Hand-over note: sealant cell for a maker of electronics housings

The customer glues gaskets into small polyamide frames by hand. They want a movable robot cell that lays a UV-curing sealant bead and cures it on the spot. We expect to sell 20 cells a year.

**Work**
- Frame: 104 x 68 mm, 9 high. The closed groove is 90 x 50 outside and 4 wide; the bead must lie within 0.5 mm of its middle.
- Curing takes about as long as coating, and the robot shouldn't wait for it.
- Later parts weigh up to 5 kg each. The robot must also pick up closed parts of 0.75 kg.
- Sealant comes in 600 ml cartridges, at up to 7 bar. It needs 1.5 W/cm² over the whole bead.

**Robot**
- Collaborative six-axis arm, payload 5 kg including its tool.
- Tool face ISO 9409-1-50-4-M6. The foot must fit our demonstration stands: four M8 and two 8 mm pins on a 132 mm circle.
- Their last arm was away for six weeks with a bad joint. A fitter must be able to change any joint on site, from a small stock.

**Place**
- Floor space 1.6 x 0.8 m. Two people move the cell weekly through a door 0.8 m wide and 2 m high, so 300 kg at most.
- One 230 V socket, 2 kW. Shop air at 6 bar or more.
- Dusty hall; the arm is wiped down wet.
- Standing work, with parts loaded at 0.85 to 1.05 m.

**Safety**
- There's no room for a fence or light curtain. Nothing may move unless both the operator's hands are known to be clear.
- Should that fail, whatever carries the parts may not press a hand with more than 140 N.
- No direct UV may reach the operator.

**Cost**
- 45,000 euro to build, at most. They won't pay for tooling.

---

**Two parts at once, and a lamp behind a divider**

Coating and curing take equally long, so two parts have to be in work together. A fixed turntable with one station under the lamp would do that, but no hand could ever reach the inner station, so each part would need a loading stop of its own. I put the turntable on a slide instead. With the slide out, the inner part's rear edge stands 2 mm in front of the curing hood, so both parts can be laid in by hand. The slide then goes in 125 mm. The inner part lies under the lamp, the arm coats the outer one, and the table turns half round.

An upright divider, 356 x 83 mm, crosses the table between the jigs and closes the hood's mouth. It passes 4 mm under a lintel. A plain edge would let light through that gap, so the lintel is folded back 35 mm over the divider. Coded switches on the lintel look for targets in the divider itself, and the lamp burns only while they see them.

The lamp's field is 127 x 127. The bead's 90 x 50 lies at least 18 mm inside it on every side, some 60 mm below. Diffuse light would leave 58 % there under the lamp's middle, but only some 43 % at the bead's corners by the divider. The lamp is therefore bought with lenses that keep its light within 15° of straight down. Over 60 mm that strays 16 mm, less than the 18, so every point of the bead gets the full light.

**What may press a hand**

The operator holds two buttons, 520 mm apart, from the slide's start until it is back. ISO 13851 asks for 550 mm between them, so at 520 each stands in a collar that keeps an elbow out: one rounded to a radius of 30 mm sinks 14 mm into the collar's chamfered 50 mm mouth, and the knob lies 24 mm down. Letting go of either stops slide, table and arm. Behind that, the drives of slide and table are weak by construction.

- Slide: an air cylinder of 16 mm bore at a locked 6 bar gives 201 mm² x 0.6 = 121 N. A 20 mm bore would give 188 N, over the limit. The slide, table and two 5 kg parts weigh some 23 kg, so even the 100 N at 5 bar is ample for 100 mm/s. Shock absorbers stop it at both ends.
- Table: disc, jigs and two 5 kg parts have about 0.16 kg m². Reaching 60°/s in 0.3 s takes 0.6 N m; the drive is held to 1.2. The stepper and its 20:1 gearbox could give far more, so a ball-detent coupling lets go at 1.5 N m. With the slide in, the shortest lever is where the divider crosses the lintel, 15 mm from the axis: 1.5 / 0.015 = 100 N. At 2 N m it would be 133 N, with only 5 % left for the coupling's setting. With the slide part way that lever shrinks to nothing. The slide plate's edge therefore presses a switch that keeps the table's contactors open until the last 2 mm, where the lever is 13 mm and the force 115 N.

The disc rides 3 mm over the deck. A pan closes the opening below, and a guard under the disc gives it straight edges that pass the hood's posts at an even 2.5 mm, so no wedge closes on a finger.

The gearbox's 5 arcmin are 0.15 mm at a radius of 100, and the motor has no brake. On station a sprung bolt therefore enters a bush in the disc at that radius. It has 0.06 mm in the bush and 0.03 in its guide. The bush is a slot along the radius, so the distance from the axis needn't match.

**An arm that comes apart**

A bought arm would be the quick way, but a sealed one goes back to its maker when a joint fails. I build six joint modules in two sizes. One size would be a smaller stock still, but a large reducer and motor weigh 1.3 kg more than small ones. Three of them in the wrist, 0.8 m out, would put another 31 N m on the shoulder.

The links are 425 and 392 mm. The base stands 532 mm behind the table's axis, so the jigs lie well inside the reach.

- Large joints: strain wave reducer size 25, 101:1 with the circular spline as output. The motor gives 0.11 N m/A x 18 A x 101 = 200 N m before losses; I count on 150 at peak and 108 continuously. At 180°/s the rotor makes 3,030 rpm.
- Small joints: size 14. 0.07 x 5 x 101 = 35 N m before losses; I count on 28 at peak and 14 continuously.

The continuous figures are the reducers' limits for average torque; whether the motors' heat allows them in closed housings has to be worked out before release. Fourteen N m carry 5 kg at 285 mm from wrist 1. With the cups loaded I estimate 13.8 N m, so the tool must stay compact and level. Stretched right out, 5 kg at 0.92 m take 45 N m at the shoulder. With the arm's own weight and the tool's overhang I expect more than 108 but less than 150, so that pose is for passing through.

The upper arm is an 86 x 3 aluminium tube. At 150 N m its plain section sees 150,000 / 15,700 = 10 MPa, so strength doesn't set its size. Tubes are glued and pinned into turned ends.

Each module enters the next link by a spigot with radial screws under a rubber band. One screw stands 10° off its pitch, so the link fits one way only. A spring-thrown pin catches a star wheel on each rotor when power fails. One 48 V bus cable with a data pair runs through the hollow shafts from board to board, so changing a joint means unplugging two sets of plugs. A V-ring, a foam gasket and sealing screws keep out dust and water.

The cell's air is locked at 6 bar, so a booster on the rear shelf feeds the cartridge alone. It can double the 6 bar; a regulator and a relief valve hold it to 7. Its check valves would keep that air after a stop, so a vent valve, held shut by the booster's inlet air, lets it out whenever the cell's is let out.

The tool carries cartridge, piston valve and four suction cups. Four 16 mm cups at half a bar of vacuum hold 40 N, against 7.4 N for 0.75 kg.

**Cart**

A welded frame would need a fixture, and machining where the slide sits. I bolt it from 40 mm slotted profile and lay a 12 mm aluminium plate on top for guides, posts and hood. The arm has its own 15 mm plate on a low rear section. Six levelling feet carry the cell at work; raised, they let it down on four 100 mm castors. Cabinet and controllers sit low.

**Made twenty times a year**

No tooling money and 45,000 euro settle most processes.

- Panels are 2 mm steel, laser-cut, folded where needed and powder coated.
- Joint housings are sand-cast in A356, 60 a year of each size. Die casting would need a costly die, and milling from solid would cut most of the block away. The casting still needs a pattern and a core box, which the price of the cells has to carry; every seat gets milling stock.
- Caps, jigs, clamps and the buttons' collars are printed in nylon powder; 60 caps a year of each size won't carry a mould.
- Flanges, shields and shafts are turned. Plates are cut to outline and drilled in a jig.

Reducers, motors, bearings, cylinder, booster, lamp, valve and controls are bought.

**Leads, assembly, service**

The slide's cables roll in a conduit clamped at both ends, bent to a 46 mm radius. The lamp's lead is laid, plugs on, into slots open at the edges of deck and roof.

The frame grows from the bottom rails up, and shelves and controllers go in before the upper rails close over them. Then come the wired cabinet, main plate and slide, rear stand, panels, deck, disc and hood. Joints are built on the bench. The arm is stacked from its base, cabled and then capped. The tool comes last.

**Check against the brief**

- Floor space: met, about 1,475 mm from the pendant's lead to the isolator knob and 690 over the feet. Door: met, 1.43 m high with the arm parked.
- Mass: 250 kg by estimate; to be weighed.
- Loading height: met, the nests' rims are at 941 mm.
- Coating during curing: met, since the cell runs with one part changed at each stop. The arm coats it while the one before cures, so two parts take two coating times. With both changed at one stop they would take three, and the arm would wait for the last cure. The price is twice as many stops; the slide then saves no stop, but still brings jigs and divider out to be changed. 600 ml cartridge: met, the retainer is made for it. Foot: met, four 8.5 mm holes, an 8 mm pin hole and a slot on 132 mm. Tool face: met, four M6 and a 6 mm pin hole on 50 mm, round a 31.5 mm recess.
- 5 kg per station: to be tested. 0.75 kg at the cups: to be tested, since even with the tool level I estimate 13.8 of 14 N m at wrist 1. 5 kg at the flange: missed as a steady load over the whole reach; far out from wrist 1, or with the arm stretched right out, it passes the continuous torques. Question to the buyer: may 5 kg be limited to 250 mm from wrist 1 and a bent arm, or must both modules grow? It isn't 285, since the last joint and the flange, by estimate 1.6 kg at 0.1 m, take 1.6 of the 14 N m.
- Bead within 0.5 mm: to be tested. The nest takes 0.2 a side and the table under 0.1; jig pins, slide and arm share the rest.
- 7 bar: the booster gives it from 6, since it can reach 2 x 6 = 12, and valve and retainer are rated for it; leaks to be tested. 1.5 W/cm²: the lamp gives 2.1 at its window, and its lenses may lose 28 % of that on the way to the bead, where diffuse light would leave 0.9 at the corners; the irradiance at the bead is to be tested.
- 140 N: met for the slide's steady push, 121 N. The table's 100 N, or 115 N with the slide 2 mm short, leaves over 20 % for the coupling's setting; it is to be tested on each cell. The 0.6 N m leaves out the bearing's friction, so whether the loaded table still turns with 1.2 is to be tested. Neither force includes the blow of the moving mass: 23 kg at 100 mm/s bring 0.1 J, the table nearly as much. Its peak has to be worked out, and the speeds cut if it passes 140 N. Missed for the arm while it carries a part, as the next point shows.
- Hands clear: to be tested. The collars leave some 10 mm between such an elbow and the knob, but whether a hand and elbow can still cheat the buttons has to be tried. At ISO 13855's 1.6 m/s a hand crosses the 0.3 m from button to disc in 0.2 s; if slide, table or arm take longer to stop, they must run slower. The price is an operator tied to them for the whole cycle. Missed for a bystander, who isn't protected: the arm at 150 N m and 0.8 m can push with 188 N. The arm needs a two-channel force limit, in controller and joints, below the 110 N that ISO/TS 15066 allows on a bystander's belly, at any reach. How the joints sense that force in two channels, and how much speed it costs, has to be worked out.
- Direct UV: not yet safely closed by shape. The flattest ray drops 4.1 mm from the fold's rear edge to the divider's front, against a gap of 4, so the fold must reach further back; stray light to be tested.
- 2 kW: to be tested. Lamp (900 W) and the two supplies (240 W each) leave 620 W for the arm on average; its short peaks reach 960. The arm controller must therefore hold the arm to 620 W while the lamp burns; that setting isn't in the model yet.
- Joint change on site: two kinds of module cover all six joints; the time is to be tested. Dust and wet wiping: to be tested.
- Cost: not costed; all parts, with their share of patterns and core boxes, must be priced against the 45,000 euro before release. Bolted frame, folded sheet, sand castings and printed parts serve it.

The arm's force limit, its 620 W setting, the lintel's longer fold and larger modules for 5 kg aren't in the model below. I hold its release for the first three, for the buyer's answer on the last, and for the open sums on motor heat, blows and cost.

design.py (build123d, millimetres) builds the pieces and their assembly, and ends with product, the parts list, where each made piece names the folder of its shop programs. Its other words: bodies: what moves as one, the first standing still; joins: how the copies of a body hold; joints: a tree, each at 0 in the pose drawn; after: joints that move first; holds_by: the pair that keeps a setting, or hand, or load; stops: copies that meet at the end of a range; couples: gears, screws, belts and cables; cables: drawn only; order: each copy with the way it comes from, and how far; show: about six seconds of the product at work; yearly: how many are made in a year; spec: the ratings, loads, sizes and flows of such a product; drives: what moves each axis; tools: tool points with their payload; unit: two parts of one bought reducer or screw. Part 1 of 6:

FILE: design.py
"""Sealant dispensing cell: a cart with a six-axis collaborative arm, a two-jig rotary table on a slide, and a UV curing hood."""

import math
from contextlib import contextmanager
from types import SimpleNamespace

from build123d import *


# ---- Cart: x runs from the rear to the console
LENGTH, FRAME_Y, SHEET, BEND_R = 1350, 325, 2, 2
SKIN_Y = FRAME_Y + SHEET
BAR, SLOT_LIP, POST = 40, 4.5, 20  # slot 8 profile and its lip, slot 6 profile
LEG_Y = FRAME_Y - BAR / 2
REAR_X, MID_X, FRONT_X, NOSE_X = 22, 532, 1138, 1328  # legs; the front one is 80 wide
LEG_Z, FOOT_PLATE = 72, 12
LOW_Z, WAIST_Z, STEP_Z, TOP_Z = 162, 332, 502, 743  # rails
WALL_RAIL_Z, CONSOLE_RAIL_Z, CABINET_RAIL_Z = 562, 683, (222, 642)
CASTOR_X, CASTOR_Y, SHELF_RAIL_X, ARM_RAIL_X = (150, 1035), 170, 640, (212, 382)
SHORT_RAIL = NOSE_X - FRONT_X - 1.5 * BAR
SILL_Z, LOW_TOP, FRAME_TOP = LOW_Z - BAR / 2, STEP_Z + BAR / 2, TOP_Z + BAR / 2
TALL_X = MID_X - BAR / 2
PLATE, DECK_Z = 12, 884
PLATE_TOP = FRAME_TOP + PLATE
POST_Y = FRAME_Y - POST / 2
SLOPE_X, FASCIA_Z = 1188, (688, 802)
SLOPE = math.degrees(math.atan2(DECK_Z - FASCIA_Z[1], LENGTH - SLOPE_X))
JAMB_Y, WINDOW, KEYHOLE = 254, (1184, 1308, 312, 560), (1244, 227)
CABINET, CABINET_Z, DOOR, DOOR_T = 500, 436, 494, 18
DIN_Z, SHELF, STUD_COLLAR = (130, 0, -130), 3, 5
LEDGE_Z = CABINET_Z - (CABINET + BAR) / 2  # the two rails on which the cabinet stands

# ---- Hood, guard and curing head
TABLE_X, TABLE_Y, STROKE = 829, 15, 125
HOOD_HALF, HOOD_Y, HOOD_Z = 205, -120, 1003
HOOD_POST_X = [TABLE_X + s * (HOOD_HALF - SHEET - POST / 2) for s in (-1, 1)]
PANE, GUARD_Y, GUARD_Z = 5, 322, 978
PANE_X = HOOD_HALF - SHEET - PANE  # inner faces of the end panes, from the table's centre line
LAMP_Y, LAMP_H, LAMP_PLUG_Y, TOWER, PILOT = -196, 128, -35, (985, -280), (981, -236)

# ---- Rotary table on its slide
DISC_D, DISC_T, DISC_PCD, JIG_Y, JIG_H = 360, 6, 46, 78, 48
DISC_Z = DECK_Z + 3  # the disc rides over deck and pan, too close for a finger; with its rim guard it always covers the pan's slots
DIVIDER, DIVIDER_T, DIVIDER_CORNER, DIVIDER_FOOT_X = (356, 83), 5, 18, 160  # divider and lintel are changed with the jigs; the roof leaves 108
GUIDE_X, GUIDE_Y, GUIDE_LENGTH, CARRIAGE_Y, CARRIAGE_H = 100, -45, 300, 50, 28
SLIDE_Z, SLIDE_T, SLIDE_X, SLIDE_Y = PLATE_TOP + CARRIAGE_H, 10, 122, 82
STAND_H, SLEW_PCD, GEARBOX_PCD, HUB_T, HUB_SPIGOT, HUB_PILOT, HUB_DOWEL, HUB_DOWEL_D = 47, 105, 52, 12, 6, 16, (33, 0), 6
COUPLING_D, COUPLING_H, COUPLING_PCD, COUPLING_PILOT, GEAR_SHAFT, KEYWAY = 36, 34, 27, 18, (14, 25), (5, 9.3)
STAND_FLOOR, HUB_PCD, SLEW_HOLES = (15, 21), 65, (8, 22.5)
RAM_X, RAM_H, RAM_T, LUG_Y, BLOCK_T, STOP_GAP = 160, 17, 10, -62, 15, 15
RAM_D, RAM_NOSE, RAM_BODY, RAM_ROD, ROD_END = 17.5, (16, 17), STROKE + 56, 6, 38  # ISO 6432, bore 16
TAG_X, TAG, LIGHT_TRAP = 130, (20, 8), 35  # the hood switches' targets in the divider's top edge, and the depth of the lintel
INDEX_R, INDEX_D, INDEX_BUSH, INDEX_STROKE, INDEX_FLOAT = 100, 8, 12, 7, 0.6
RIM_HALF, RIM_Y, RIM_Z, RIM_POST_Y, RIM_POST_D = 181.5, (-162, -30, -14), DECK_Z - 0.5, -25, 16  # the guard that travels with the disc

# ---- Rear stand with the dispensing controller
STAND_X, STAND_Y, STAND_TOP, STAND_RAIL, STRAP_Y = (138, 321), -LEG_Y, 740, 100, -198
DISPENSER, DISPENSER_Y = (142, 142, 70), -230

ARM_X, ARM_PLATE = 297, 15
ARM_Z = LOW_TOP + ARM_PLATE
SHOULDER, UPPER_ARM, FOREARM = 162.5, 425, 392.2
FOREARM_OFFSET, WRIST_1, WRIST_2, WRIST_3 = 7, 133.3, 99.7, 99.6
YAW, UPPER_RISE, FORE_RISE = -19, 120, 34
BASE_D, BASE_PCD, BASE_FLANGE = 149, 132, 12
UPPER_TUBE_D, FORE_TUBE_D, TUBE_WALL, TUBE_LAP = 86, 64, 3, 20
COLLAR, SEAM, CAP_SLANT, FIT = 1.5, 2, 20, 0.04
GASKET, CAP_GAP = 3, 2  # foam, squeezed by a third
CAP_LIP = (0.6, 3)
GLUE_GAP, CABLE_TUBE_GAP, ARM_TUBE_GAP = 0.06, 0.15, 0.3  # on turned seats, and on drawn tube
STAR_T, SLIP_RING, ENCODER_T, LIGHT_PRESS = 4, 1, 3, 0.015
SPRING_ROOM, LEAD_SLOT, V_RING, SPLINE_Z = 1.5, (7, 14), 4, 1  # SPLINE_Z: the reducer's output face, from the next link's mouth
HUB_PRESS, HUB_H, TRACKS = 5.5, 11, (10, 15.5)  # the encoder hub's grip on the shaft and its length; the two encoder rings, over the end shield
KEY_SHIFT, TUBE_PIN = 10, 7  # one screw of each socket stands off its pitch, and a pin clocks each tube
TUBE_END_ROOM = 0.6  # under each sawn end of an arm tube, so that its pins alone set the link's length
RIBS, SOLENOID_AT, HEAD_AT, STANDOFF, BOARD, NOTCH = (60, 180, 300), 120, 240, 20, 1.6, (1.5, 9)
# A joint's z runs from its output to its cap, from the axis of its side port, which points along x.
LARGE = SimpleNamespace(
    name="Large", d=118, face=62, rim=39, top=76, crown=11, blend=3,
    port=74, port_d=112, socket=100, spigot=13, band=10.5, spokes=8, spoke_m=4, spoke_l=12,
    # the inside
    wall=4.5, gear_d=110, gear_h=34, brim=3.3, race_h=20.7, race_d=89, spline_d=85, cup_d=63, gear_pcd=102, gear_m=4, gear_l=35, gear_web=11, holes=(12, 15),  # hat-type strain wave unit, size 25
    out_pcd=77, out_m=4, out_l=25, out_holes=(16, 11.25), out_floor=3, bearing=(25, 37, 7, 28.8), bearing_z=-27, spring_t=0.4,
    stator=(76, 45), stator_z=(-18, 12), rotor_bore=28, rear=14, shield=4, standoff_r=48, upper=15, brake_r=26,
    tube=(18, 15), tube_bearing=(17, 26, 5, 19.9), shaft_bore=21, board_hole=20, cable=6, window=(26, -8, 24))
SMALL = SimpleNamespace(
    name="Small", d=77, face=49.5, rim=25.5, top=56, crown=9, blend=2,
    port=48.2, port_d=75, socket=63, spigot=9, band=7.5, spokes=6, spoke_m=3, spoke_l=10,
    # the inside
    wall=4, gear_d=70, gear_h=23.5, brim=2.4, race_h=14.1, race_d=53, spline_d=50, cup_d=36, gear_pcd=64, gear_m=3, gear_l=22, gear_web=8, holes=(8, 0),  # hat-type strain wave unit, size 14
    out_pcd=44, out_m=3, out_l=16, out_holes=(8, 22.5), out_floor=2, bearing=(15, 24, 5, 17.9), bearing_z=-25, spring_t=0.3,
    stator=(50, 29.6), stator_z=(-18, 4), rotor_bore=17.5, rear=6, shield=3, standoff_r=29.5, upper=10, brake_r=16,
    tube=(11, 8), tube_bearing=(10, 15, 4, 11.4), shaft_bore=11.8, board_hole=12, cable=4.2, window=(18, -6, 17))
for j in (LARGE, SMALL):
    j.out = j.face + SEAM  # from the port's axis to the next link's mouth
    j.spline_z = SPLINE_Z - j.out
    j.gear_z = j.spline_z + j.gear_h  # the web, on which the reducer is bolted
    j.race_z = j.gear_z - j.brim - j.race_h  # the face of its output bearing
    j.shelf = j.rear + j.shield  # top of the end shield
    j.star_z = j.shelf + 4.5
    j.hub_z = j.star_z - 0.5
    j.encoder_z = [j.shelf + z for z in TRACKS]
    j.journal_z = j.hub_z + HUB_H - j.tube_bearing[2]
    j.board_z = j.shelf + STANDOFF
    j.bore = j.d - 2 * j.wall
    j.seat = j.bearing[1] + 0.02  # G7 for the bearings' outer rings: the front one is bonded, the rear one slides
    j.bearing_zs = (j.bearing_z, j.rear - 3)
    j.hub = j.bearing[0] - 1  # bore of the wave generator and of the encoder hub
    j.neck = j.hub + 0.03  # the shaft's ground ends
    j.sleeve = j.tube_bearing[1] + 3  # bore of the brake's tolerance ring and of the motor's encoder ring
    j.journal = j.tube_bearing[0] - 0.01  # the cable tube's ground end, g5
    j.lead_r = j.stator[0] / 2 - 5  # where the motor's lead rises to the board
ELBOW = LARGE.port + LARGE.out - FOREARM_OFFSET - LARGE.out
SPACER = WRIST_1 - FOREARM_OFFSET - SMALL.out - SMALL.port
TOOL_FLANGE = WRIST_3 - SMALL.out
UPPER_END, ELBOW_END, WRIST_END = 32, 34, 30  # how far the tube ends stand out of their ports
UPPER_TUBE = UPPER_ARM - 2 * (LARGE.port + UPPER_END - TUBE_LAP)
FORE_TUBE = FOREARM - ELBOW - SMALL.port - ELBOW_END - WRIST_END + 2 * TUBE_LAP
FORE_RINGS, UPPER_RING, RING_T = (106, 296), 290, 12

# ---- Tool: from the centre of the arm's flange, x along the cartridge
TOOL_T, TOOL_PCD, UPRIGHT = 10, 50, (36, 12, 137)
SPIGOT_SEAT, TOOL_DOWEL, TOOL_DOWEL_D, TOOL_SLOT_DEPTH = 25, (-TOOL_PCD / 2, 0), 6, 7
UPRIGHTS = [Pos(132, -72), Pos(174, 22) * Rot(0, 0, 90)]
UPRIGHT_EDGE_Z = (20, 66)
CARTRIDGE, BARREL_D, SLEEVE = (105, -128, 142), 73, (160, 275)
VALVE, VALVE_D, CLAMP_Z, CLAMP_T, VALVE_PLATE_X = (120, -108), 29.5, (-30, 55), 16, 150
NOZZLE_Z, STEM_X, STEM_Y, HOSE_CLIP = -98, (133, 295), (-44, 16), (280, 31)
STEMS = [(x, y) for x in STEM_X for y in STEM_Y]  # the cups lift larger, closed parts; the open frames in the jigs are laid in by hand
SPARE_STEMS = [(sum(STEM_X) / 2, y) for y in STEM_Y]  # for short parts

UP, DOWN, AHEAD, BEHIND, FAR, NEAR = (Vector(v) for v in ((0, 0, 1), (0, 0, -1), (1, 0, 0), (-1, 0, 0), (0, 1, 0), (0, -1, 0)))
CUT = Mode.SUBTRACT
PITCH = {2.5: 0.45, 3: 0.5, 4: 0.7, 5: 0.8, 6: 1, 8: 1.25, 10: 1.5, 12: 1.75, 16: 1.5, 22: 1.5}
CLEAR = {2.5: 2.9, 3: 3.4, 4: 4.5, 5: 5.5, 6: 6.6, 8: 9, 12: 13}
FINE = 1  # pitch of sensors, dampers and cup holders
DOWEL_FLOAT = 1  # how far a dowel may stand off the middle of its slot, either way
PRESS_NUT = {4: (5.5, 8, 3.2), 5: (6.5, 9, 4)}  # hole, outside, height
TOOTHED = {4: 0.5, 5: 0.6, 6: 0.7}  # DIN 6797 washers
DRILLED = []  # the holes of the pieces built so far, as the drill jig needs them


# ================================================================ features

def at(origin, z=UP, x=None):
    """A place whose z points the given way."""
    return Plane(Vector(origin), x_dir=x, z_dir=z).location


def spot(place, *point):
    return (place * Pos(*point)).position


def way_of(place, *way):
    return spot(place, *(way or (0, 0, 1))) - place.position


def spots(points, z, way=UP):
    return [at((x, y, z), way) for x, y in points]


def on_end(points, x, way):
    return [at((x, y, z), way) for y, z in points]


def grid(xs, ys):
    return [(x, y) for x in xs for y in ys]


def both(v, middle=0):
    return (middle - v, middle + v)


def ring(pcd, z, count=6, first=30, way=UP):
    """Places on a pitch circle."""
    return [Rot(0, 0, first + k * 360 / count) * at((pcd / 2, 0, z), way) for k in range(count)]


def oblong(x0, x1, y0, y1, r=0):
    return [(x0, y0, r), (x1, y0, r), (x1, y1, r), (x0, y1, r)]


def outline(points):
    """A flat face through (x, y) corners; a third number rounds that corner, or chamfers it if negative."""
    corners = []
    for before, (x, y, *size), after in zip([points[-1], *points], points, [*points[1:], points[0]]):
        here, size = Vector(x, y), size[0] if size else 0
        a, b = ((Vector(*p[:2]) - here).normalized() for p in (before, after))
        half = math.radians(a.get_angle(b)) / 2
        back = size / math.tan(half) if size > 0 else -size
        crown = here + (a + b).normalized() * size * (1 / math.sin(half) - 1) if size > 0 else None
        corners.append((here + a * back, crown, here + b * back))
    edges = []
    for (start, crown, end), (following, _, _) in zip(corners, [*corners[1:], corners[0]]):
        if (end - start).length > 1e-6:
            edges.append(Edge.make_line(start, end) if crown is None else Edge.make_three_point_arc(start, crown, end))
        if (following - end).length > 1e-6:
            edges.append(Edge.make_line(end, following))
    return Face(Wire(edges))


def prism(points, start, end, plane=Plane.XY, mode=Mode.ADD):
    """Extrudes an outline on a plane, from start to end along the plane's normal."""
    extrude(plane.offset(start) * outline(points), amount=end - start, dir=plane.z_dir, mode=mode)


def block(x0, x1, y0, y1, z0, z1, r=0, mode=Mode.ADD):
    prism(oblong(x0, x1, y0, y1, r), z0, z1, mode=mode)


def turned(points, place=Pos(), mode=Mode.ADD):
    """Revolves an (r, z) outline about the z of a place."""
    revolve(place * (Plane.XZ * outline(points)), Axis(place.position, way_of(place)), mode=mode)


def rod(d, z0, z1, places=(Pos(),), mode=Mode.ADD):
    with Locations(*[p * Pos(0, 0, (z0 + z1) / 2) for p in places]):
        Cylinder(d / 2, z1 - z0, mode=mode)


def pipe(outside, inside, z0, z1, edge=0):
    turned(oblong(inside / 2, outside / 2, z0, z1, -edge))


def hexagon(flats, z0, z1, place=Pos(), mode=Mode.ADD):
    r = flats / math.sqrt(3)
    prism([(r * math.cos(k * math.pi / 3), r * math.sin(k * math.pi / 3)) for k in range(6)], z0, z1, Plane(place), mode)


def drill(places, d, depth, kind="plain", blind=False, sink=0, pitch=None):
    """Holes that go in against the z of each place. kind: plain, tap or ream; sink: a countersink's diameter."""
    pitch = pitch or PITCH.get(d)
    core = d - pitch if kind == "tap" else d - 0.2 if kind == "ream" else d
    deep = depth + (3 * pitch if kind == "tap" else 0.5 if kind == "ream" else 0) * blind
    mouth = [(sink / 2 + 1, 1), (d / 2, (d - sink) / 2)] if sink else [(d / 2, 0)]
    pilot = [(core / 2, -depth), (core / 2, -deep)] if deep > depth else []
    tool = Solid.revolve(Plane.XZ * outline([(0, mouth[0][1]), *mouth, (d / 2, -depth), *pilot, (0, -deep - 0.3 * core * blind)]), 360, Axis.Z)
    with Locations(*places):
        add(tool, mode=CUT)
    DRILLED.extend(SimpleNamespace(at=p.position, way=-way_of(p), d=d, core=core, depth=depth, deep=deep, kind=kind, blind=blind, sink=sink, pitch=pitch) for p in places)


def dowel_slot(centre, d, depth):
    """A milled slot along x, from z = 0 to depth. It holds a dowel sideways only, so that the dowel's distance from the first locator is free."""
    with BuildSketch() as slot:
        with Locations(centre):
            SlotCenterToCenter(2 * DOWEL_FLOAT, d + FIT)
    extrude(slot.sketch, amount=depth, mode=CUT)


def flange(start, end, outward, toward, reach, angle=90):
    """Bends a flange of that straight length up from the sheet's edge start-end, which lies on the inside face."""
    start, end, turn = Vector(start), Vector(end), math.radians(angle)
    arc = lambda r, t: start + toward * BEND_R + (outward * math.sin(t) - toward * math.cos(t)) * r
    on = (outward * math.cos(turn) + toward * math.sin(turn)) * reach
    inner, outer = BEND_R, BEND_R + SHEET
    edges = [Edge.make_three_point_arc(*(arc(r, t) for t in (0, turn / 2, turn))) for r in (inner, outer)]
    tip = [arc(inner, turn), arc(inner, turn) + on, arc(outer, turn) + on, arc(outer, turn)]
    edges += [Edge.make_line(a, b) for a, b in [*zip(tip, tip[1:]), (arc(inner, 0), arc(outer, 0))]]
    extrude(Face(Wire(edges)), amount=(end - start).length, dir=(end - start).normalized())


SIDE = Plane.XZ  # x and z as drawn; its normal points to -y
END = Plane.YZ  # y and z as drawn; its normal points to +x


# ================================================================ standard parts

def make_socket_screw(d, length):
    """ISO 4762."""
    head, key = {2.5: (4.5, 2), 3: (5.5, 2.5), 4: (7, 3), 5: (8.5, 4), 6: (10, 5), 8: (13, 6)}[d]
    with BuildPart() as p:
        turned([(0, -length), (d / 2, -length, -min(0.12 * d, 0.6)), (d / 2, 0), (head / 2, 0), (head / 2, d, -0.1 * d), (0, d)])
        hexagon(key, 0.45 * d, d, mode=CUT)
    return p.part


def make_button_screw(d, length):
    """ISO 7380."""
    head, key = {3: (5.7, 2), 4: (7.6, 2.5), 5: (9.5, 3), 6: (10.5, 4), 8: (14, 5)}[d]
    high = 0.55 * d
    with BuildPart() as p:
        turned([(0, -length), (d / 2, -length, -min(0.12 * d, 0.6)), (d / 2, 0), (head / 2, 0), (head / 2, 0.2 * high), (0.38 * head, 0.7 * high), (0.22 * head, high), (0, high)])
        hexagon(key, 0.4 * high, high, mode=CUT)
    return p.part


def make_flat_screw(d, length):
    """ISO 10642."""
    with BuildPart() as p:
        turned([(0, -length), (d / 2, -length, -0.1 * d), (d / 2, -0.62 * d), (1.12 * d, 0), (0, 0)])
        hexagon({3: 2, 4: 2.5, 5: 3, 8: 5}[d], -0.44 * d, 0, mode=CUT)
    return p.part


def make_tapping_screw(d, length):
    with BuildPart() as p:
        turned([(0, -length), (0.1 * d, -length), (d / 2, 0.8 * d - length), (d / 2, 0), (0.94 * d, 0), (0.94 * d, 0.82 * d, -0.3 * d), (0, 0.82 * d)])
        block(-0.45 * d, 0.45 * d, -0.4, 0.4, 0.4 * d, d, mode=CUT)
        block(-0.4, 0.4, -0.45 * d, 0.45 * d, 0.4 * d, d, mode=CUT)
    return p.part


def make_nut(d, flats, high):
    with BuildPart() as p:
        hexagon(flats, 0, high)
        rod(d, 0, high, mode=CUT)
    return p.part


def make_press_nut(d):
    """Self-clinching; z = 0 on the back of the sheet."""
    hole, outside, high = PRESS_NUT[d]
    with BuildPart() as p:
        turned([(d / 2, -1.4), (hole / 2, -1.4), (hole / 2, 0), (outside / 2, 0), (outside / 2, high, -0.4), (d / 2, high)])
    return p.part


def make_washer(outside, inside, thick):
    with BuildPart() as p:
        pipe(outside, inside, 0, thick)
    return p.part


def make_bush(outside, inside, long):
    """A plastic liner for a cable hole; its head stands on z = 0."""
    with BuildPart() as p:
        turned([(inside / 2, -long), (outside / 2, -long, -0.3), (outside / 2, 0), (outside / 2 + 1, 0), (outside / 2 + 1, 1), (inside / 2, 1, -0.4)])
    return p.part


def make_split_grommet():
    """For a hole that a plug passes: it is opened at its slit, laid round the lead and pressed in. Its head stands on z = 0."""
    r, bore = PLUG_HOLE / 2, LARGE.cable / 2 + 0.1
    with BuildPart() as p:
        turned([(bore, -5, -0.5), (r, -5, -1), (r, 0), (r + 3, 0), (r + 3, 2, 1), (bore, 2, -0.5)])
        block(-r - 4, 0, -0.1, 0.1, -5, 2, mode=CUT)
    return p.part


def make_edge_grommet():
    """Slit, to go round the UV lead. It snaps into a slot that is open at the sheet's edge, and its tongue shuts the slot; z = 0 under the sheet."""
    reach = SKIN_Y + UV_LEAD[1]
    with BuildPart() as p:
        rod(BUSH_D, 0, SHEET)
        block(*both(SLOT_NECK / 2), -reach, 0, 0, SHEET)
        for z in (-1.5, SHEET):
            block(-10.5, 10.5, SHEET + 0.2 - reach, BUSH_D / 2 + 0.3, z, z + 1.5, 2)
        rod(UV_LEAD_D + 0.2, -2, SHEET + 2, mode=CUT)
        block(-0.1, 0.1, -reach, 0, -2, SHEET + 2, mode=CUT)
    return p.part


def make_dowel(d, length):
    """ISO 2338."""
    with BuildPart() as p:
        turned([(0, 0), (d / 2, 0, -0.6), (d / 2, length, -0.6), (0, length)])
    return p.part


def make_slot_nut(d):
    """For slot 6 (M4) or slot 8; its origin lies on the profile's face. Its sprung ball bears on the slot's floor, so that it stays where it is put."""
    nose, wide, top, lip, bottom, half, floor, ball = (2.9, 3.9, -0.8, -1.8, -4.8, 5, -6.5, 2.4) if d == 4 else (3.9, 6.75, -2.5, -SLOT_LIP, -11.5, 9, -12.25, 4)
    with BuildPart() as p:
        prism([(-wide, bottom, -2 * (d > 4)), (wide, bottom, -2 * (d > 4)), (wide, lip), (nose, lip), (nose, top), (-nose, top), (-nose, lip), (-wide, lip)], -half, half, END)
        if d == 8:
            block(-half, half, -wide, wide, lip, 0, mode=CUT)
        rod(d, bottom, 0, mode=CUT)
        turned([(0, floor), (ball / 2, floor, -0.3 * ball), (ball / 2, bottom + 1), (0, bottom + 1)], Pos(half - ball / 2 - 0.3, 0))
    return p.part


def make_standoff(length):
    with BuildPart() as p:
        hexagon(5.5, 0, length)
        rod(3, -10, 0)
        rod(3, max(3, length - 10), length, mode=CUT)
    return p.part


def make_bearing_ring(bearing, outer):
    bore, outside, wide, split = bearing
    with BuildPart() as p:
        pipe(*((outside, split + 0.4) if outer else (split, bore)), 0, wide, (0.3 if wide > 4 else 0.1) * outer)
    return p.part


# ================================================================ frame

def profile_section(size, cells=1):
    """Outline, corner voids and core holes of a T-slot profile, cells squares wide."""
    mouth, lip, wide, floor, corner, core = (4.1, SLOT_LIP, 10, 12.25, 4, 6.8) if size == BAR else (3.1, 1.8, 5.5, 6.5, 2, 4.2)
    knee, h = lip + (2 if size == BAR else 1.5), size / 2
    half = [(mouth, 0), (mouth, lip), (wide, lip), (wide, knee), (wide - floor + knee, floor)]
    slot = [(-a, b) for a, b in half] + half[::-1]
    centres, w = [size * (k - (cells - 1) / 2) for k in range(cells)], h * cells
    points = [(c + a, b - h) for c in centres for a, b in slot] + [(w, -h, corner)] + [(w - b, a) for a, b in slot] + [(w, h, corner)]
    points += [(-x, -y, *r) for x, y, *r in points]
    voids = [oblong(*both(2.8, x), *both(2.8, y), 1.5) for x, y in grid(both(w - 5), both(h - 5))] if size == BAR else []
    voids += [oblong(-7, 7, -13, 13, 2)] * (cells - 1)
    return points, voids, [(c, 0, core) for c in centres]


def profile(length, size=BAR, cells=1, foot=8, head=8, along_x=(), along_y=(), last_cell=()):
    """A sawn profile along z. foot, head: the threads in its ends; along_x, along_y: heights of the holes for the key; last_cell: those along y that pass its other core."""
    points, voids, cores = profile_section(size, cells)
    with BuildPart() as p:
        with BuildSketch():
            add(outline(points))
            for void in voids:
                add(outline(void), mode=CUT)
            with Locations(*[c[:2] for c in cores]):
                Circle(cores[0][2] / 2, mode=CUT)
        extrude(amount=length)
        x = cores[0][0]
        if foot:
            drill([at((x, 0, 0), DOWN)], foot, 50 if foot == 12 else 20, "tap", blind=foot == 12)  # M12 leaves the foot 20 to rise
        if head:
            drill([at((x, 0, length))], head, 20, "tap")
        if keys := [at((size * cells / 2, 0, z), AHEAD) for z in along_x]:
            drill(keys, 7, size * cells)
        if keys := [at((core, size / 2, z), FAR) for core, heights in ((x, along_y), (-x, last_cell)) for z in heights]:
            drill(keys, 7, size)
    return p.part


def above(start, *places):
    return [v - start for v in places]


def make_rear_leg():
    return profile(LOW_TOP - LEG_Z, foot=12, head=0, along_x=above(LEG_Z, LOW_Z, WAIST_Z, STEP_Z), along_y=above(LEG_Z, LOW_Z, STEP_Z))


def make_middle_leg():
    return profile(FRAME_TOP - LEG_Z, foot=12, head=0, along_x=above(LEG_Z, LOW_Z, WAIST_Z, STEP_Z, TOP_Z), along_y=above(LEG_Z, WALL_RAIL_Z, TOP_Z))


def make_front_leg():
    return profile(FRAME_TOP - LEG_Z, cells=2, foot=12, head=0, along_x=above(LEG_Z, LOW_Z, CONSOLE_RAIL_Z, TOP_Z), along_y=above(LEG_Z, *CABINET_RAIL_Z, TOP_Z), last_cell=above(LEG_Z, LEDGE_Z))


def make_console_post():
    return profile(FRAME_TOP - SILL_Z, foot=0, head=0, along_x=above(SILL_Z, LOW_Z, CONSOLE_RAIL_Z), along_y=above(SILL_Z, LEDGE_Z, TOP_Z))


def make_rear_rail():
    return profile(MID_X - REAR_X - BAR, along_x=above(REAR_X + BAR / 2, CASTOR_X[0], *ARM_RAIL_X))


def make_main_rail():
    return profile(FRONT_X - MID_X - 1.5 * BAR, along_x=above(MID_X + BAR / 2, SHELF_RAIL_X, CASTOR_X[1]))


def make_cross_rail():
    return profile(2 * LEG_Y - BAR)


def make_stand_rail():
    return profile(STAND_RAIL, head=0)


def make_short_rail():
    return profile(SHORT_RAIL)


def make_stand_post():
    return profile(STAND_TOP - LOW_TOP - SHEET, foot=0, head=0, along_y=[STAND_TOP - LOW_TOP - SHEET - BAR / 2])


def make_deck_post():
    return profile(DECK_Z - SHEET - PLATE_TOP, POST, foot=5, head=5)


def make_hood_post():
    return profile(HOOD_Z - SHEET - PLATE_TOP, POST, foot=5, head=5)


GUSSET_WALL, GUSSET_HOLE = 5, 22


def make_gusset():
    with BuildPart() as p:
        prism([(0, 0), (BAR, 0), (BAR, GUSSET_WALL), (GUSSET_WALL, BAR), (0, BAR)], -19, 19, SIDE)
        block(GUSSET_WALL, BAR, -15.5, 15.5, GUSSET_WALL, BAR, mode=CUT)
        rod(9, 0, GUSSET_WALL, [Pos(GUSSET_HOLE, 0), at((0, 0, GUSSET_HOLE), AHEAD)], CUT)
    return p.part


def make_foot_plate():
    with BuildPart() as p:
        block(*both(BAR / 2), *both(BAR / 2), 0, FOOT_PLATE, 4)
        rod(CLEAR[12], 0, FOOT_PLATE, mode=CUT)
    return p.part


def make_levelling_foot():
    with BuildPart() as p:
        turned([(0, 0), (40, 0, -1), (40, 6, 3), (27, 20, 25), (11, 27), (6, 27), (6, 100, -1), (0, 100)])
        hexagon(16, 27, 33)
    return p.part


CASTOR_TRAIL, CASTOR_AXLE = 32, -86


def make_castor_fork():
    with BuildPart() as p:
        turned([(0, 11), (4, 11), (4, 0), (30, 0, -2), (30, -12), (33, -12), (33, -26), (0, -26)])
        for y in (-22, 19):
            prism([(-24, -22), (52, -22, 10), (48, -100, 14), (18, -100, 14)], y, y + 3, SIDE)
        prism([(20, -26), (20, -22), (70, -22, 20), (93, -74, 10), (120, -74), (120, -81), (89, -81, 10), (66, -26, 20)], -19, 19, SIDE)  # brake pedal
        rod(12, -24, 24, [at((CASTOR_TRAIL, 0, CASTOR_AXLE), FAR)])
    return p.part


def make_castor_wheel():
    with BuildPart() as p:
        turned([(6.05, -18.8), (14, -18.8), (14, -12), (38, -12), (40, -16), (50, -16, 9), (50, 16, 9), (40, 16), (38, 12), (14, 12), (14, 18.8), (6.05, 18.8)])
    return p.part


# ================================================================ panels

FRONT_ROW, CONSOLE_ROW = FRONT_X - BAR / 2, FRONT_X + BAR / 2  # the two slots of the front leg
SPAN_X = [MID_X + k * (FRONT_ROW - MID_X) / 3 for k in (1, 2)]
ROWS_Z, STRIP_Z, HOOD_ROWS_Z = (LOW_Z, WAIST_Z, STEP_Z), (786, 873), (895, 992)
SIDE_SCREWS = grid((MID_X, FRONT_ROW), (*ROWS_Z, TOP_Z)) + grid(SPAN_X, (LOW_Z, TOP_Z)) + grid([REAR_X + BAR], ROWS_Z) + grid([282], (LOW_Z, STEP_Z))
CORNER_SCREWS = grid([CONSOLE_ROW], (LOW_Z, TOP_Z)) + grid([NOSE_X], (WAIST_Z, STEP_Z, TOP_Z))
CORNER_TOP_SCREW = (CONSOLE_ROW, 862)
DECK_POST_X = (TALL_X + POST / 2, FRONT_X - POST / 2)
STRIP_SCREWS = grid([*DECK_POST_X, *HOOD_POST_X], STRIP_Z)
FASCIA_Y = (*both(LEG_Y), *both(LEG_Y / 3))
WALL_SCREWS, WALL_TOP_SCREWS = grid(both(200), (WALL_RAIL_Z, TOP_Z)), grid(both(POST_Y), [850])
REAR_SCREWS = grid(both(245), (LOW_Z, STEP_Z))
AIR_UNIT, AIR_SCREWS, AIR_GLAND, BASE_LEAD = (205, 400), grid(both(65), [0]), (140, 260), (150, 0)
PENDANT, PENDANT_SCREWS, PENDANT_GLAND = (-70, 378), grid(both(90), both(50)), (-20, 210)
DECK_SCREWS = grid(DECK_POST_X, (*both(POST_Y / 3), *both(POST_Y)))
HOOD_POSTS = grid(HOOD_POST_X, (-POST_Y, HOOD_Y - POST / 2)) + [(TABLE_X, -POST_Y)]
HOOD_SCREWS = grid(HOOD_POST_X, HOOD_ROWS_Z) + [(TABLE_X, HOOD_ROWS_Z[1])]
DECK_POSTS = DECK_SCREWS + grid(HOOD_POST_X, [POST_Y]) + grid([CONSOLE_ROW], both(POST_Y))
GUARD_POSTS = [(TABLE_X + s * (HOOD_HALF - 16), HOOD_Y + 7) for s in (-1, 1)]
GUARD_HALF, GUARD_BLOCK_H, GUARD_FLOOR, PANE_ROWS = 17, 52, 7, (14, 40)
GUARD_BLOCKS = [(TABLE_X + s * (PANE_X - GUARD_HALF), GUARD_Y - PANE - GUARD_HALF) for s in (-1, 1)]
DESK = Plane(at((SLOPE_X, 0, DECK_Z)) * Rot(0, SLOPE, 0))  # the console's slope: x runs down it
DESK_SCREWS = grid((20, 160), both(LEG_Y))
START_BUTTONS, RESET_BUTTON, STOP_BUTTON, SPARE_HOLES = grid([80], both(260)), (80, -115), (80, 120), grid((22, 138), both(260))
SCREEN, SCREEN_AT = (126, 146), (79, 0)


def face_holes(points, d, plane):
    with BuildSketch(plane) as s:
        with Locations(*points):
            Circle(d / 2)
    extrude(s.sketch, amount=2 * SHEET, both=True, mode=CUT)


def lead_slot():
    """The UV lead is laid into it from the sheet's edge, with its plugs on."""
    face_holes([UV_LEAD], BUSH_D, Plane.XY)
    block(*both(SLOT_NECK / 2, UV_LEAD[0]), -SKIN_Y, UV_LEAD[1], 0, SHEET, mode=CUT)


def make_side_panel():
    with BuildPart() as p:
        prism([(REAR_X + 22, 66, 2), (54, 66, 4), (130, SILL_Z, 10), (441, SILL_Z, 30), (514, 70, 8), (556, 70, 8), (621, SILL_Z, 30), (1026, SILL_Z, 50), (1091, LEG_Z, 10), (FRONT_X - 0.5, LEG_Z, 2),
               (FRONT_X - 0.5, FRAME_TOP, 2), (TALL_X, FRAME_TOP, 2), (TALL_X, 673, 20), (361, LOW_TOP - 2, 20), (REAR_X + 22, LOW_TOP - 2, 2)], 0, SHEET, SIDE)
        face_holes(SIDE_SCREWS, CLEAR[6], SIDE)
    return p.part


def make_upper_strip():
    with BuildPart() as p:
        prism(oblong(TALL_X, FRONT_X - 0.5, PLATE_TOP - 1, DECK_Z - SHEET - 0.2, 1), 0, SHEET, SIDE)
        face_holes(STRIP_SCREWS, CLEAR[4], SIDE)
    return p.part


def corner_panel(openings):
    """The near one, in its place: a jamb beside the cabinet door, and a flange under the console."""
    edge, drop = LENGTH - SHEET - BEND_R, 2 * SHEET + BEND_R
    top, low = (DESK.from_local_coords((s, -FRAME_Y, -drop)) for s in (2, 178))
    with BuildPart() as p:
        prism([(FRONT_X + 0.5, LEG_Z, 2), (FRONT_X + BAR, LEG_Z, 10), (edge, SILL_Z), (edge, low.Z - 2), (low.X, low.Z), (top.X, top.Z), (top.X - 3, DECK_Z - SHEET - 0.2), (FRONT_X + 0.5, DECK_Z - SHEET - 0.2)], FRAME_Y, SKIN_Y, SIDE)
        flange((edge, -FRAME_Y, CABINET_Z - CABINET / 2), (edge, -FRAME_Y, FASCIA_Z[0] - 1), AHEAD, FAR, FRAME_Y - BEND_R - JAMB_Y)
        flange(top, low, DESK.z_dir, FAR, 30)
        face_holes(CORNER_SCREWS, CLEAR[6], SIDE.offset(FRAME_Y))
        face_holes([CORNER_TOP_SCREW], CLEAR[4], SIDE.offset(FRAME_Y))
        if openings:
            prism(oblong(*WINDOW, 6), FRAME_Y, SKIN_Y, SIDE, CUT)
            face_holes([KEYHOLE], 30, SIDE.offset(FRAME_Y))
            prism(oblong(*both(8, KEYHOLE[0]), LEG_Z, KEYHOLE[1]), FRAME_Y, SKIN_Y, SIDE, CUT)
        else:
            mirror(about=Plane.XZ, mode=Mode.REPLACE)
        drill([DESK.location * Pos(x, y, -SHEET) for x, y in DESK_SCREWS if (y < 0) == openings], PRESS_NUT[4][0], SHEET)
    return p.part


def make_near_corner_panel():
    return corner_panel(True)


def make_far_corner_panel():
    return corner_panel(False)  # plain


def make_console():
    shift, outer = SHEET * math.tan(math.radians(SLOPE / 2)), BEND_R + SHEET
    knee = SHEET * math.tan(math.radians(45 - SLOPE / 2))
    with BuildPart() as p:
        prism([(FRONT_X + 0.5, DECK_Z), (SLOPE_X, DECK_Z, outer), (LENGTH, FASCIA_Z[1], outer), (LENGTH, FASCIA_Z[0]), (LENGTH - SHEET, FASCIA_Z[0]),
               (LENGTH - SHEET, FASCIA_Z[1] - knee, BEND_R), (SLOPE_X - shift, DECK_Z - SHEET, BEND_R), (FRONT_X + 0.5, DECK_Z - SHEET)], -SKIN_Y, SKIN_Y, SIDE)
        face_holes(grid(FASCIA_Y, [TOP_Z]), CLEAR[6], END.offset(LENGTH))
        face_holes(DESK_SCREWS, CLEAR[4], DESK)
        face_holes([*START_BUTTONS, RESET_BUTTON, STOP_BUTTON, *SPARE_HOLES], 22.5, DESK)
        prism(oblong(*both(50, SCREEN_AT[0]), *both(62), 2), -SHEET, 0, DESK, CUT)
    return p.part


def make_sill():
    with BuildPart() as p:
        prism(oblong(-SKIN_Y, SKIN_Y, SILL_Z, CABINET_Z - CABINET / 2 - 1, 2), 0, SHEET, END)
        face_holes(grid(FASCIA_Y, [LEDGE_Z]), CLEAR[6], END)
    return p.part


def make_rear_panel():
    edge = FRAME_Y - BEND_R
    with BuildPart() as p:
        prism([(-edge, 66), (-285, 66), (-210, SILL_Z, 20), (210, SILL_Z, 20), (285, 66), (edge, 66), (edge, LOW_TOP - 2), (-edge, LOW_TOP - 2)], 0, SHEET, END)
        for side in (-1, 1):
            flange((SHEET, side * edge, 66), (SHEET, side * edge, LOW_TOP - 2), FAR * side, AHEAD, BAR - 1)
            face_holes(grid([REAR_X], ROWS_Z), CLEAR[6], SIDE.offset(-side * FRAME_Y))
        face_holes(REAR_SCREWS, CLEAR[6], END)
        face_holes([AIR_GLAND, PENDANT_GLAND], 22.5, END)
        for (y, z), holes in ((PENDANT, PENDANT_SCREWS), (AIR_UNIT, AIR_SCREWS)):
            face_holes([(y + a, z + b) for a, b in holes], CLEAR[5], END)
    return p.part


def make_teach_pendant():
    """The arm's 12 inch pendant, on its holder; z points away from the rear panel."""
    with BuildPart() as p:
        block(-110, 110, -70, 70, 0, 12, 8)
        block(-150, 150, -115, 115, 12, 44, 22)
        block(-123, 123, -100, 72, 43, 44, 2, CUT)
        turned([(0, 44), (9, 44), (9, 50), (15, 52), (15, 60, 3), (0, 60)], Pos(110, 94))
        rod(14, 44, 46, [Pos(70, 94)])
        rod(5, 0, 10, spots(PENDANT_SCREWS, 0), CUT)
    return p.part


def make_back_wall():
    with BuildPart() as p:
        prism(oblong(-FRAME_Y + 0.5, FRAME_Y - 0.5, LOW_TOP + SHEET + 0.5, DECK_Z - SHEET - 0.2, 2), -SHEET, 0, END)
        face_holes(WALL_SCREWS, CLEAR[6], END)
        face_holes(WALL_TOP_SCREWS, CLEAR[4], END)
        for y, z in grid((-180, 0, 180), range(620, 700, 16)):
            prism(oblong(*both(75, y), *both(3, z), 2.5), -SHEET, 0, END, CUT)  # lets the controllers' warm air out
    return p.part


ARM_PLATE_Y = 150
STAND_GUSSETS = [at((x + side * BAR / 2, STAND_Y, LOW_TOP + SHEET), UP, AHEAD * side) for x, side in zip(STAND_X, (-1, 1))]
COVER_SCREWS, HOSE_HOLE, HOSE_HOLE_D = grid((62, 470), both(LEG_Y)), (150, -235), 50


def make_rear_cover():
    with BuildPart() as p:
        block(0, TALL_X - 0.5, -FRAME_Y, FRAME_Y, 0, SHEET, 2)
        block(ARM_RAIL_X[0] - 21, ARM_RAIL_X[1] + 21, *both(ARM_PLATE_Y + 1), 0, SHEET, 3, CUT)
        face_holes(COVER_SCREWS, CLEAR[6], Plane.XY)
        face_holes([tuple(spot(g, GUSSET_HOLE, 0, 0))[:2] for g in STAND_GUSSETS], CLEAR[8], Plane.XY)
        face_holes([HOSE_HOLE], HOSE_HOLE_D, Plane.XY)
        face_holes([BASE_LEAD], PLUG_HOLE, Plane.XY)
    return p.part


MID_STROKE, PAN_SCREWS = Plane(Pos(TABLE_X, TABLE_Y - STROKE / 2)), grid(both(PANE_X - 7, TABLE_X), (-80, 55, 190))


def make_table_pan():
    """Closes the deck's opening from below, so that the moving disc finds no edge to shear against."""
    r, near = DISC_D / 2 + 10, TABLE_Y - STROKE
    with BuildPart() as p:
        block(*both(HOOD_HALF + 16, TABLE_X), near, TABLE_Y + r + 10, 0, SHEET, 6)
        rod(2 * r, 0, SHEET, [Pos(TABLE_X, near)])
        block(*both(r, TABLE_X), near + RIM_Y[0] - 10, near, 0, SHEET)
        for x in HOOD_POST_X:
            block(*both(POST / 2 + 0.6, x), near - r, near - 4, 0, SHEET, mode=CUT)
        with BuildSketch(MID_STROKE):  # slots for the hub, and for home sensor and index bolt with the rim guard's posts
            SlotCenterToCenter(STROKE, 88, rotation=90)
            with Locations(*[(x, y / 2) for x, y in RIM_POSTS]):
                SlotCenterToCenter(STROKE - RIM_POST_Y, RIM_POST_D + 3, rotation=90)
        extrude(amount=SHEET, mode=CUT)
        drill(spots(PAN_SCREWS, SHEET), PRESS_NUT[4][0], SHEET)
    return p.part


def make_deck():
    with BuildPart() as p:
        block(TALL_X - SHEET, FRONT_X - 0.5, -SKIN_Y, SKIN_Y, 0, SHEET, 2)
        with BuildSketch(MID_STROKE):
            SlotCenterToCenter(STROKE, DISC_D + 6, rotation=90)
        extrude(amount=SHEET, mode=CUT)
        block(*both(DISC_D / 2 + 3, TABLE_X), TABLE_Y - STROKE + RIM_Y[0] - 3, TABLE_Y - STROKE, 0, SHEET, mode=CUT)  # under the hood, for the rim guard
        for x, y in HOOD_POSTS:
            inward = 1 if x < TABLE_X else -1
            block(*sorted((x - 10.4 * inward, x + (10.4 if y == -POST_Y else 30) * inward)), y - 10.4 - 5 * (y == -POST_Y), y + 10.4, 0, SHEET, mode=CUT)
        lead_slot()
        face_holes([DECK_LEAD], BUSH_D, Plane.XY)
        face_holes(DECK_SCREWS, CLEAR[5], Plane.XY)
        face_holes(PAN_SCREWS, CLEAR[4], Plane.XY)
        drill(spots(GUARD_BLOCKS, SHEET), PRESS_NUT[4][0], SHEET)
    return p.part


def make_hood_wall():
    edge, z0, z1 = HOOD_HALF - SHEET - BEND_R, DECK_Z + 0.3, HOOD_Z - SHEET - 0.2
    with BuildPart() as p:
        prism(oblong(*both(edge, TABLE_X), z0, z1), FRAME_Y, SKIN_Y, SIDE)
        for side in (-1, 1):
            flange((TABLE_X + side * edge, -FRAME_Y, z0), (TABLE_X + side * edge, -FRAME_Y, z1), AHEAD * side, FAR, FRAME_Y - BEND_R + HOOD_Y - 0.3)
            face_holes(grid([HOOD_Y - POST / 2], HOOD_ROWS_Z), CLEAR[4], END.offset(TABLE_X + side * HOOD_HALF))
        face_holes(HOOD_SCREWS, CLEAR[4], SIDE.offset(FRAME_Y))
    return p.part


UV_LEAD, LAMP_SCREWS, LAMP_COVER_SCREWS = (858, -313), grid(both(71), both(50)), grid(both(60), [30])
LAMP_FEET = [(-21, -95), (59, -95)]
UV_LEAD_D, BUSH_D, SLOT_NECK, PLUG_HOLE, DECK_LEAD = 12, 15, 14, 32, (975, -300)  # the leads' ways through roof, deck and rear cover
LAMP_FACE_SCREW = at((-47, -109, 0), Vector(0, -LAMP_H - 4, 34), AHEAD) * Pos(0, 15)

def make_hood_roof():
    with BuildPart() as p:
        block(*both(HOOD_HALF, TABLE_X), -SKIN_Y, HOOD_Y + 22, 0, SHEET, 4)
        block(*both(64, TABLE_X), *both(64, LAMP_Y), 0, SHEET, 2, CUT)
        face_holes(HOOD_POSTS, CLEAR[5], Plane.XY)
        face_holes([(TABLE_X + x, LAMP_Y + y) for x, y in LAMP_SCREWS], CLEAR[4], Plane.XY)
        face_holes(GUARD_POSTS, 4, Plane.XY)
        face_holes([TOWER], 22.5, Plane.XY)
        face_holes([PILOT], 12.5, Plane.XY)
        lead_slot()
        drill([Pos(TABLE_X + x, LAMP_Y + y, SHEET) for x, y in LAMP_FEET], PRESS_NUT[4][0], SHEET)
    return p.part


def make_lamp_cover():
    wall, top = 2.5, LAMP_H + 2.5
    with BuildPart() as p:
        prism([(-109, 0), (75, 0), (75, top + 1.5, 4), (-75, top + 1.5, 4)], -110, 90, END)
        prism([(-106.4, 0), (75 - wall, 0), (75 - wall, LAMP_H, 1), (-73.4, LAMP_H, 1)], wall - 110, 90 - wall, END, CUT)
        for x, y in LAMP_FEET:
            prism([(-108, 0), (y + 7, 0), (y + 7, 73)], x - 7, x + 7, END)
        rod(9, -14, -1, [LAMP_FACE_SCREW])
        rod(2.8, -14, 0, [LAMP_FACE_SCREW], CUT)
        rod(CLEAR[4], 0, 6, spots(LAMP_FEET, 0), CUT)
        rod(9, 5, LAMP_H, spots(LAMP_FEET, 0), CUT)
        rod(36, LAMP_H, top + 2, [Pos(0, LAMP_PLUG_Y)], CUT)
        rod(CLEAR[4], LAMP_H, top + 2, spots(LAMP_COVER_SCREWS, 0), CUT)
        for z in range(25, 110, 14):
            prism(oblong(-50, 50, z, z + 6, 2.5), -111, -105, END, CUT)  # vents
            prism(oblong(-60, 60, z, z + 6, 2.5), -76, -70, SIDE, CUT)  # vents
    return p.part


def make_uv_head():
    with BuildPart() as p:
        block(-76, 76, -68, 68, 0, LAMP_H, 6)
        block(-63.5, 63.5, -63.5, 63.5, -1.5, 0, 2)  # 127 x 127 window
        for z in range(30, 110, 10):
            block(-55, 55, 60, 68, z, z + 5, mode=CUT)
        rod(4, 0, 10, spots(LAMP_SCREWS, 0), CUT)
        rod(4, LAMP_H - 10, LAMP_H, spots(LAMP_COVER_SCREWS, 0), CUT)
        rod(22, LAMP_H, LAMP_H + 18, [Pos(0, LAMP_PLUG_Y)])
    return p.part


def make_uv_plug():
    with BuildPart() as p:
        turned([(11, 5), (17, 5, -1), (17, 24, -1), (14, 24), (14, 34), (16, 34), (16, 64, 5), (0, 64), (0, 18), (11, 18)])
        turned([(0, 0), (11, 0), (11, 30), (9, 30), (9, 40, -1), (0, 40)], at((0, 0, 50), AHEAD))
    return p.part


def make_tower_base():
    with BuildPart() as p:
        turned([(0, -16), (11, -16), (11, 0), (24.5, 0), (24.5, 27), (0, 27)])
    return p.part


def make_tower_lens():
    with BuildPart() as p:
        rod(49, 27, 60)
    return p.part


def make_tower_top():
    with BuildPart() as p:
        turned([(0, 60), (24.5, 60), (24.5, 90), (24, 90.5), (24.5, 91), (24.5, 120), (24, 120.5), (24.5, 121), (24.5, 147, 3), (0, 147)])
    return p.part


def make_pilot_lamp():
    with BuildPart() as p:
        turned([(0, -14), (6, -14), (6, 0), (8, 0), (8, 30, 4), (0, 30)])
    return p.part


GUARD_ROWS_Z, GUARD_SCREW_Y = both(35, (DECK_Z + HOOD_Z - SHEET) / 2), HOOD_Y + 15
END_PANE_SCREWS = grid([GUARD_BLOCKS[0][1]], [DECK_Z + z for z in PANE_ROWS])


def make_end_pane():
    with BuildPart() as p:
        prism([(HOOD_Y + 8, DECK_Z), (GUARD_Y, DECK_Z), (GUARD_Y, GUARD_Z, 5), (-33, GUARD_Z, 10), (-85, HOOD_Z - 3, 10), (HOOD_Y + 8, HOOD_Z - 3)], 0, PANE, END)
        rod(4.5, 0, PANE, [at((0, y, z), AHEAD) for y, z in grid([GUARD_SCREW_Y], GUARD_ROWS_Z) + END_PANE_SCREWS], CUT)
    return p.part


def make_side_pane():
    with BuildPart() as p:
        prism(oblong(*both(PANE_X - 0.3), 0, GUARD_Z - DECK_Z, 1), -PANE, 0, SIDE)
        rod(4.5, 0, PANE, [at((x, 0, z), FAR) for x, z in grid(both(PANE_X - GUARD_HALF), PANE_ROWS)], CUT)
    return p.part


LINTEL_Y, LINTEL_SCREWS = HOOD_Y + 23, grid(both(HOOD_HALF - 15), [HOOD_Z - SHEET - 9])
LINTEL_LOW, SWITCH_NOSE, SWITCH_SCREWS = DISC_Z + DISC_T + DIVIDER[1] + 4, 12, grid(both(14), [0])
HOOD_SWITCHES = [Pos(x, TABLE_Y - STROKE - LINTEL_Y, LINTEL_LOW + SHEET) for x in both(TAG_X)]  # on the lintel's fold


def make_lintel():
    """Follows the divider's outline at a gap of 4. Its edge is folded back over the shut divider: it is blunt, and no ray from the lamp finds the gap."""
    edge, side, low, top = PANE_X - 2, DIVIDER[0] / 2 + 4, LINTEL_LOW, HOOD_Z - SHEET - 0.3
    corner, fold = DIVIDER_CORNER + 2.5, BEND_R + SHEET
    half = [(side - corner - fold, low + fold, 0), (side, low - corner, 2), (edge, low - corner, 2), (edge, top, 1)]
    with BuildPart() as p:
        prism(half + [(-x, z, r) for x, z, r in half[::-1]], -SHEET, 0, SIDE)
        flange(*((x, 0, low + fold) for x in both(half[0][0])), DOWN, NEAR, LIGHT_TRAP - BEND_R)
        face_holes(LINTEL_SCREWS, 4, SIDE)
        rod(SWITCH_NOSE + 0.4, -SHEET, 0, HOOD_SWITCHES, CUT)
        drill([switch * hole for switch in HOOD_SWITCHES for hole in spots(SWITCH_SCREWS, -SHEET, DOWN)], CLEAR[3], SHEET, sink=6.72)
    return p.part


def make_hood_switch():
    """It looks down through the lintel, and finds its target only while a divider of the full height shuts the hood."""
    with BuildPart() as p:
        block(-20, 20, -10, 10, 0, 16, 3)
        rod(SWITCH_NOSE, -SHEET, 0)
        rod(3, 0, 10, spots(SWITCH_SCREWS, 0), CUT)
    return p.part


def make_switch_target():
    with BuildPart() as p:
        prism(oblong(*both(TAG[0] / 2), -TAG[1], 0, -0.5), *both(DIVIDER_T / 2), SIDE)
    return p.part


def make_guard_post():
    """Its origin lies on the hood's end face; it is alike at both ends, so that it also serves turned over."""
    high = HOOD_Z - SHEET - DECK_Z
    with BuildPart() as p:
        block(-21, 1, 0.2, LINTEL_Y - HOOD_Y, 0, high, 1)
        block(-SHEET - PANE - 0.2, -SHEET + 0.2, 7.5, 23, 0, high, mode=CUT)
        for z in GUARD_ROWS_Z:
            rod(4, -3, 2, [at((0, GUARD_SCREW_Y - HOOD_Y, z - DECK_Z), AHEAD)], CUT)
            rod(2.8, -21, 0, [at((0, GUARD_SCREW_Y - HOOD_Y, z - DECK_Z), AHEAD)], CUT)
        x, z = LINTEL_SCREWS[1]
        rod(2.8, -13.5, 0, [at((x - HOOD_HALF, LINTEL_Y - HOOD_Y, h), FAR) for h in (z - DECK_Z, HOOD_Z - SHEET - z)], CUT)
        for z in (0, high - 14):
            rod(2.8, z, z + 14, [Pos(-16, 7)], CUT)
        for z in both(high / 2 - 33, high / 2):
            block(-21, -17, 13, 17, *both(3.5, z), mode=CUT)  # side pockets
    return p.part


def make_guard_block():
    with BuildPart() as p:
        block(*both(GUARD_HALF), *both(GUARD_HALF), 0, GUARD_BLOCK_H, 3)
        rod(CLEAR[4], 0, GUARD_FLOOR, mode=CUT)
        rod(8, GUARD_FLOOR, GUARD_BLOCK_H, mode=CUT)
        rod(2.8, 0, GUARD_HALF, [at((0, 0, z), way) for z in PANE_ROWS for way in (AHEAD, BEHIND, FAR)], CUT)
    return p.part


# ================================================================ console and cabinet units

def operator(*head):
    """The front of a 22 mm panel unit; z = 0 on the panel."""
    with BuildPart() as p:
        turned([(0, -16), (11, -16), (11, 0), *head, (0, head[-1][1])])
    return p.part


def make_button_bezel():
    return operator((15, 0), (15, 11, -1.5))


def knob(d, z0, z1, stem):
    with BuildPart() as p:
        turned([(0, z0), (stem / 2, z0), (stem / 2, (z0 + z1) / 2 - 1), (d / 2, (z0 + z1) / 2), (d / 2, z1, min(4, (z1 - z0) / 2 - 0.5)), (0, z1)])
    return p.part


def make_start_knob():
    return knob(30, 11, 29, 20)


COLLAR_MOUTH, COLLAR_RIM, COLLAR_FLOOR = 50, 55, 2


def make_button_collar():
    """Clamped under a start button's bezel; its rim stands 24 above the knob, so that fingers reach it and an elbow doesn't."""
    r = COLLAR_MOUTH / 2
    with BuildPart() as p:
        turned([(11.25, 0), (r + 3, 0), (r + 3, COLLAR_RIM, -1), (r, COLLAR_RIM, -1), (r, COLLAR_FLOOR), (11.25, COLLAR_FLOOR)])
    return p.part


def make_reset_knob():
    return knob(23, 11, 16, 22)


def make_stop_knob():
    with BuildPart() as p:
        turned([(0, 11), (14, 11), (15, 24), (20, 28), (20, 43, 5), (0, 43)])
    return p.part


def make_stop_label():
    return make_washer(60, 22.5, 0.5)


def make_blanking_plug():
    return operator((13.5, 0), (13.5, 2, -1))


def make_door_lamp():
    return operator((17, 0), (17, 4), (14, 12, 5))


def make_contact_block():
    with BuildPart() as p:
        block(-15, 15, -20, 20, -48, 0, 3)
        rod(22, -16, 0, mode=CUT)
    return p.part


def make_touch_panel():
    with BuildPart() as p:
        block(*both(SCREEN[0] / 2), *both(SCREEN[1] / 2), 0, 5, 3)
        block(-40, 24, -50, 50, 4.4, 5, mode=CUT)
        for y in (-39, -13, 13, 39):
            block(34, 50, *both(9, y), 4.6, 5, 2, CUT)
        block(-49.5, 49.5, -61.5, 61.5, -33, 0, 2)
        rod(4, -33, -23, spots(grid([0], both(50)), 0), CUT)
    return p.part


def make_panel_clamp():
    """Draws the touch panel against the console from behind."""
    with BuildPart() as p:
        prism([(-70, -SHEET), (-70, -36, 3), (70, -36, 3), (70, -SHEET), (66, -SHEET), (66, -33.5), (-66, -33.5), (-66, -SHEET)], -10, 10, END)
        rod(CLEAR[4], -36, -33, spots(grid([0], both(50)), 0), CUT)
    return p.part


CABINET_DEPTH, CABINET_WALL = LENGTH - FRONT_X - DOOR_T, 1.5
CABINET_SCREWS = grid(both(220), [z - CABINET_Z for z in CABINET_RAIL_Z])
GLANDS, FAN_AT, FAN_SIZE = grid([134], range(-200, 201, 40)), (105, -40), 150
INLET, EARTH_STUD = (KEYHOLE[0] - FRONT_X, KEYHOLE[1] - CABINET_Z), (-190, -180)  # the inlet lies on the keyhole's axis
PLATE_STUDS, STUD_END, PLATE_HALF, PLATE_NOTCH = grid(both(180), both(215)), 22, 235, (204, 190)
DOOR_LAMP, ISOLATOR, LOCKS = (0, 141), (0, -4), grid([200], both(150))
BOND, DOOR_BOND = (150, -140), (-140, -60)
DIN_SCREWS = grid(both(190), DIN_Z)
HINGE_X, HINGE_Y, HINGE_Z, DOOR_SWING = -6, 6 - DOOR / 2, both(170), 120  # from the middle of the door's face
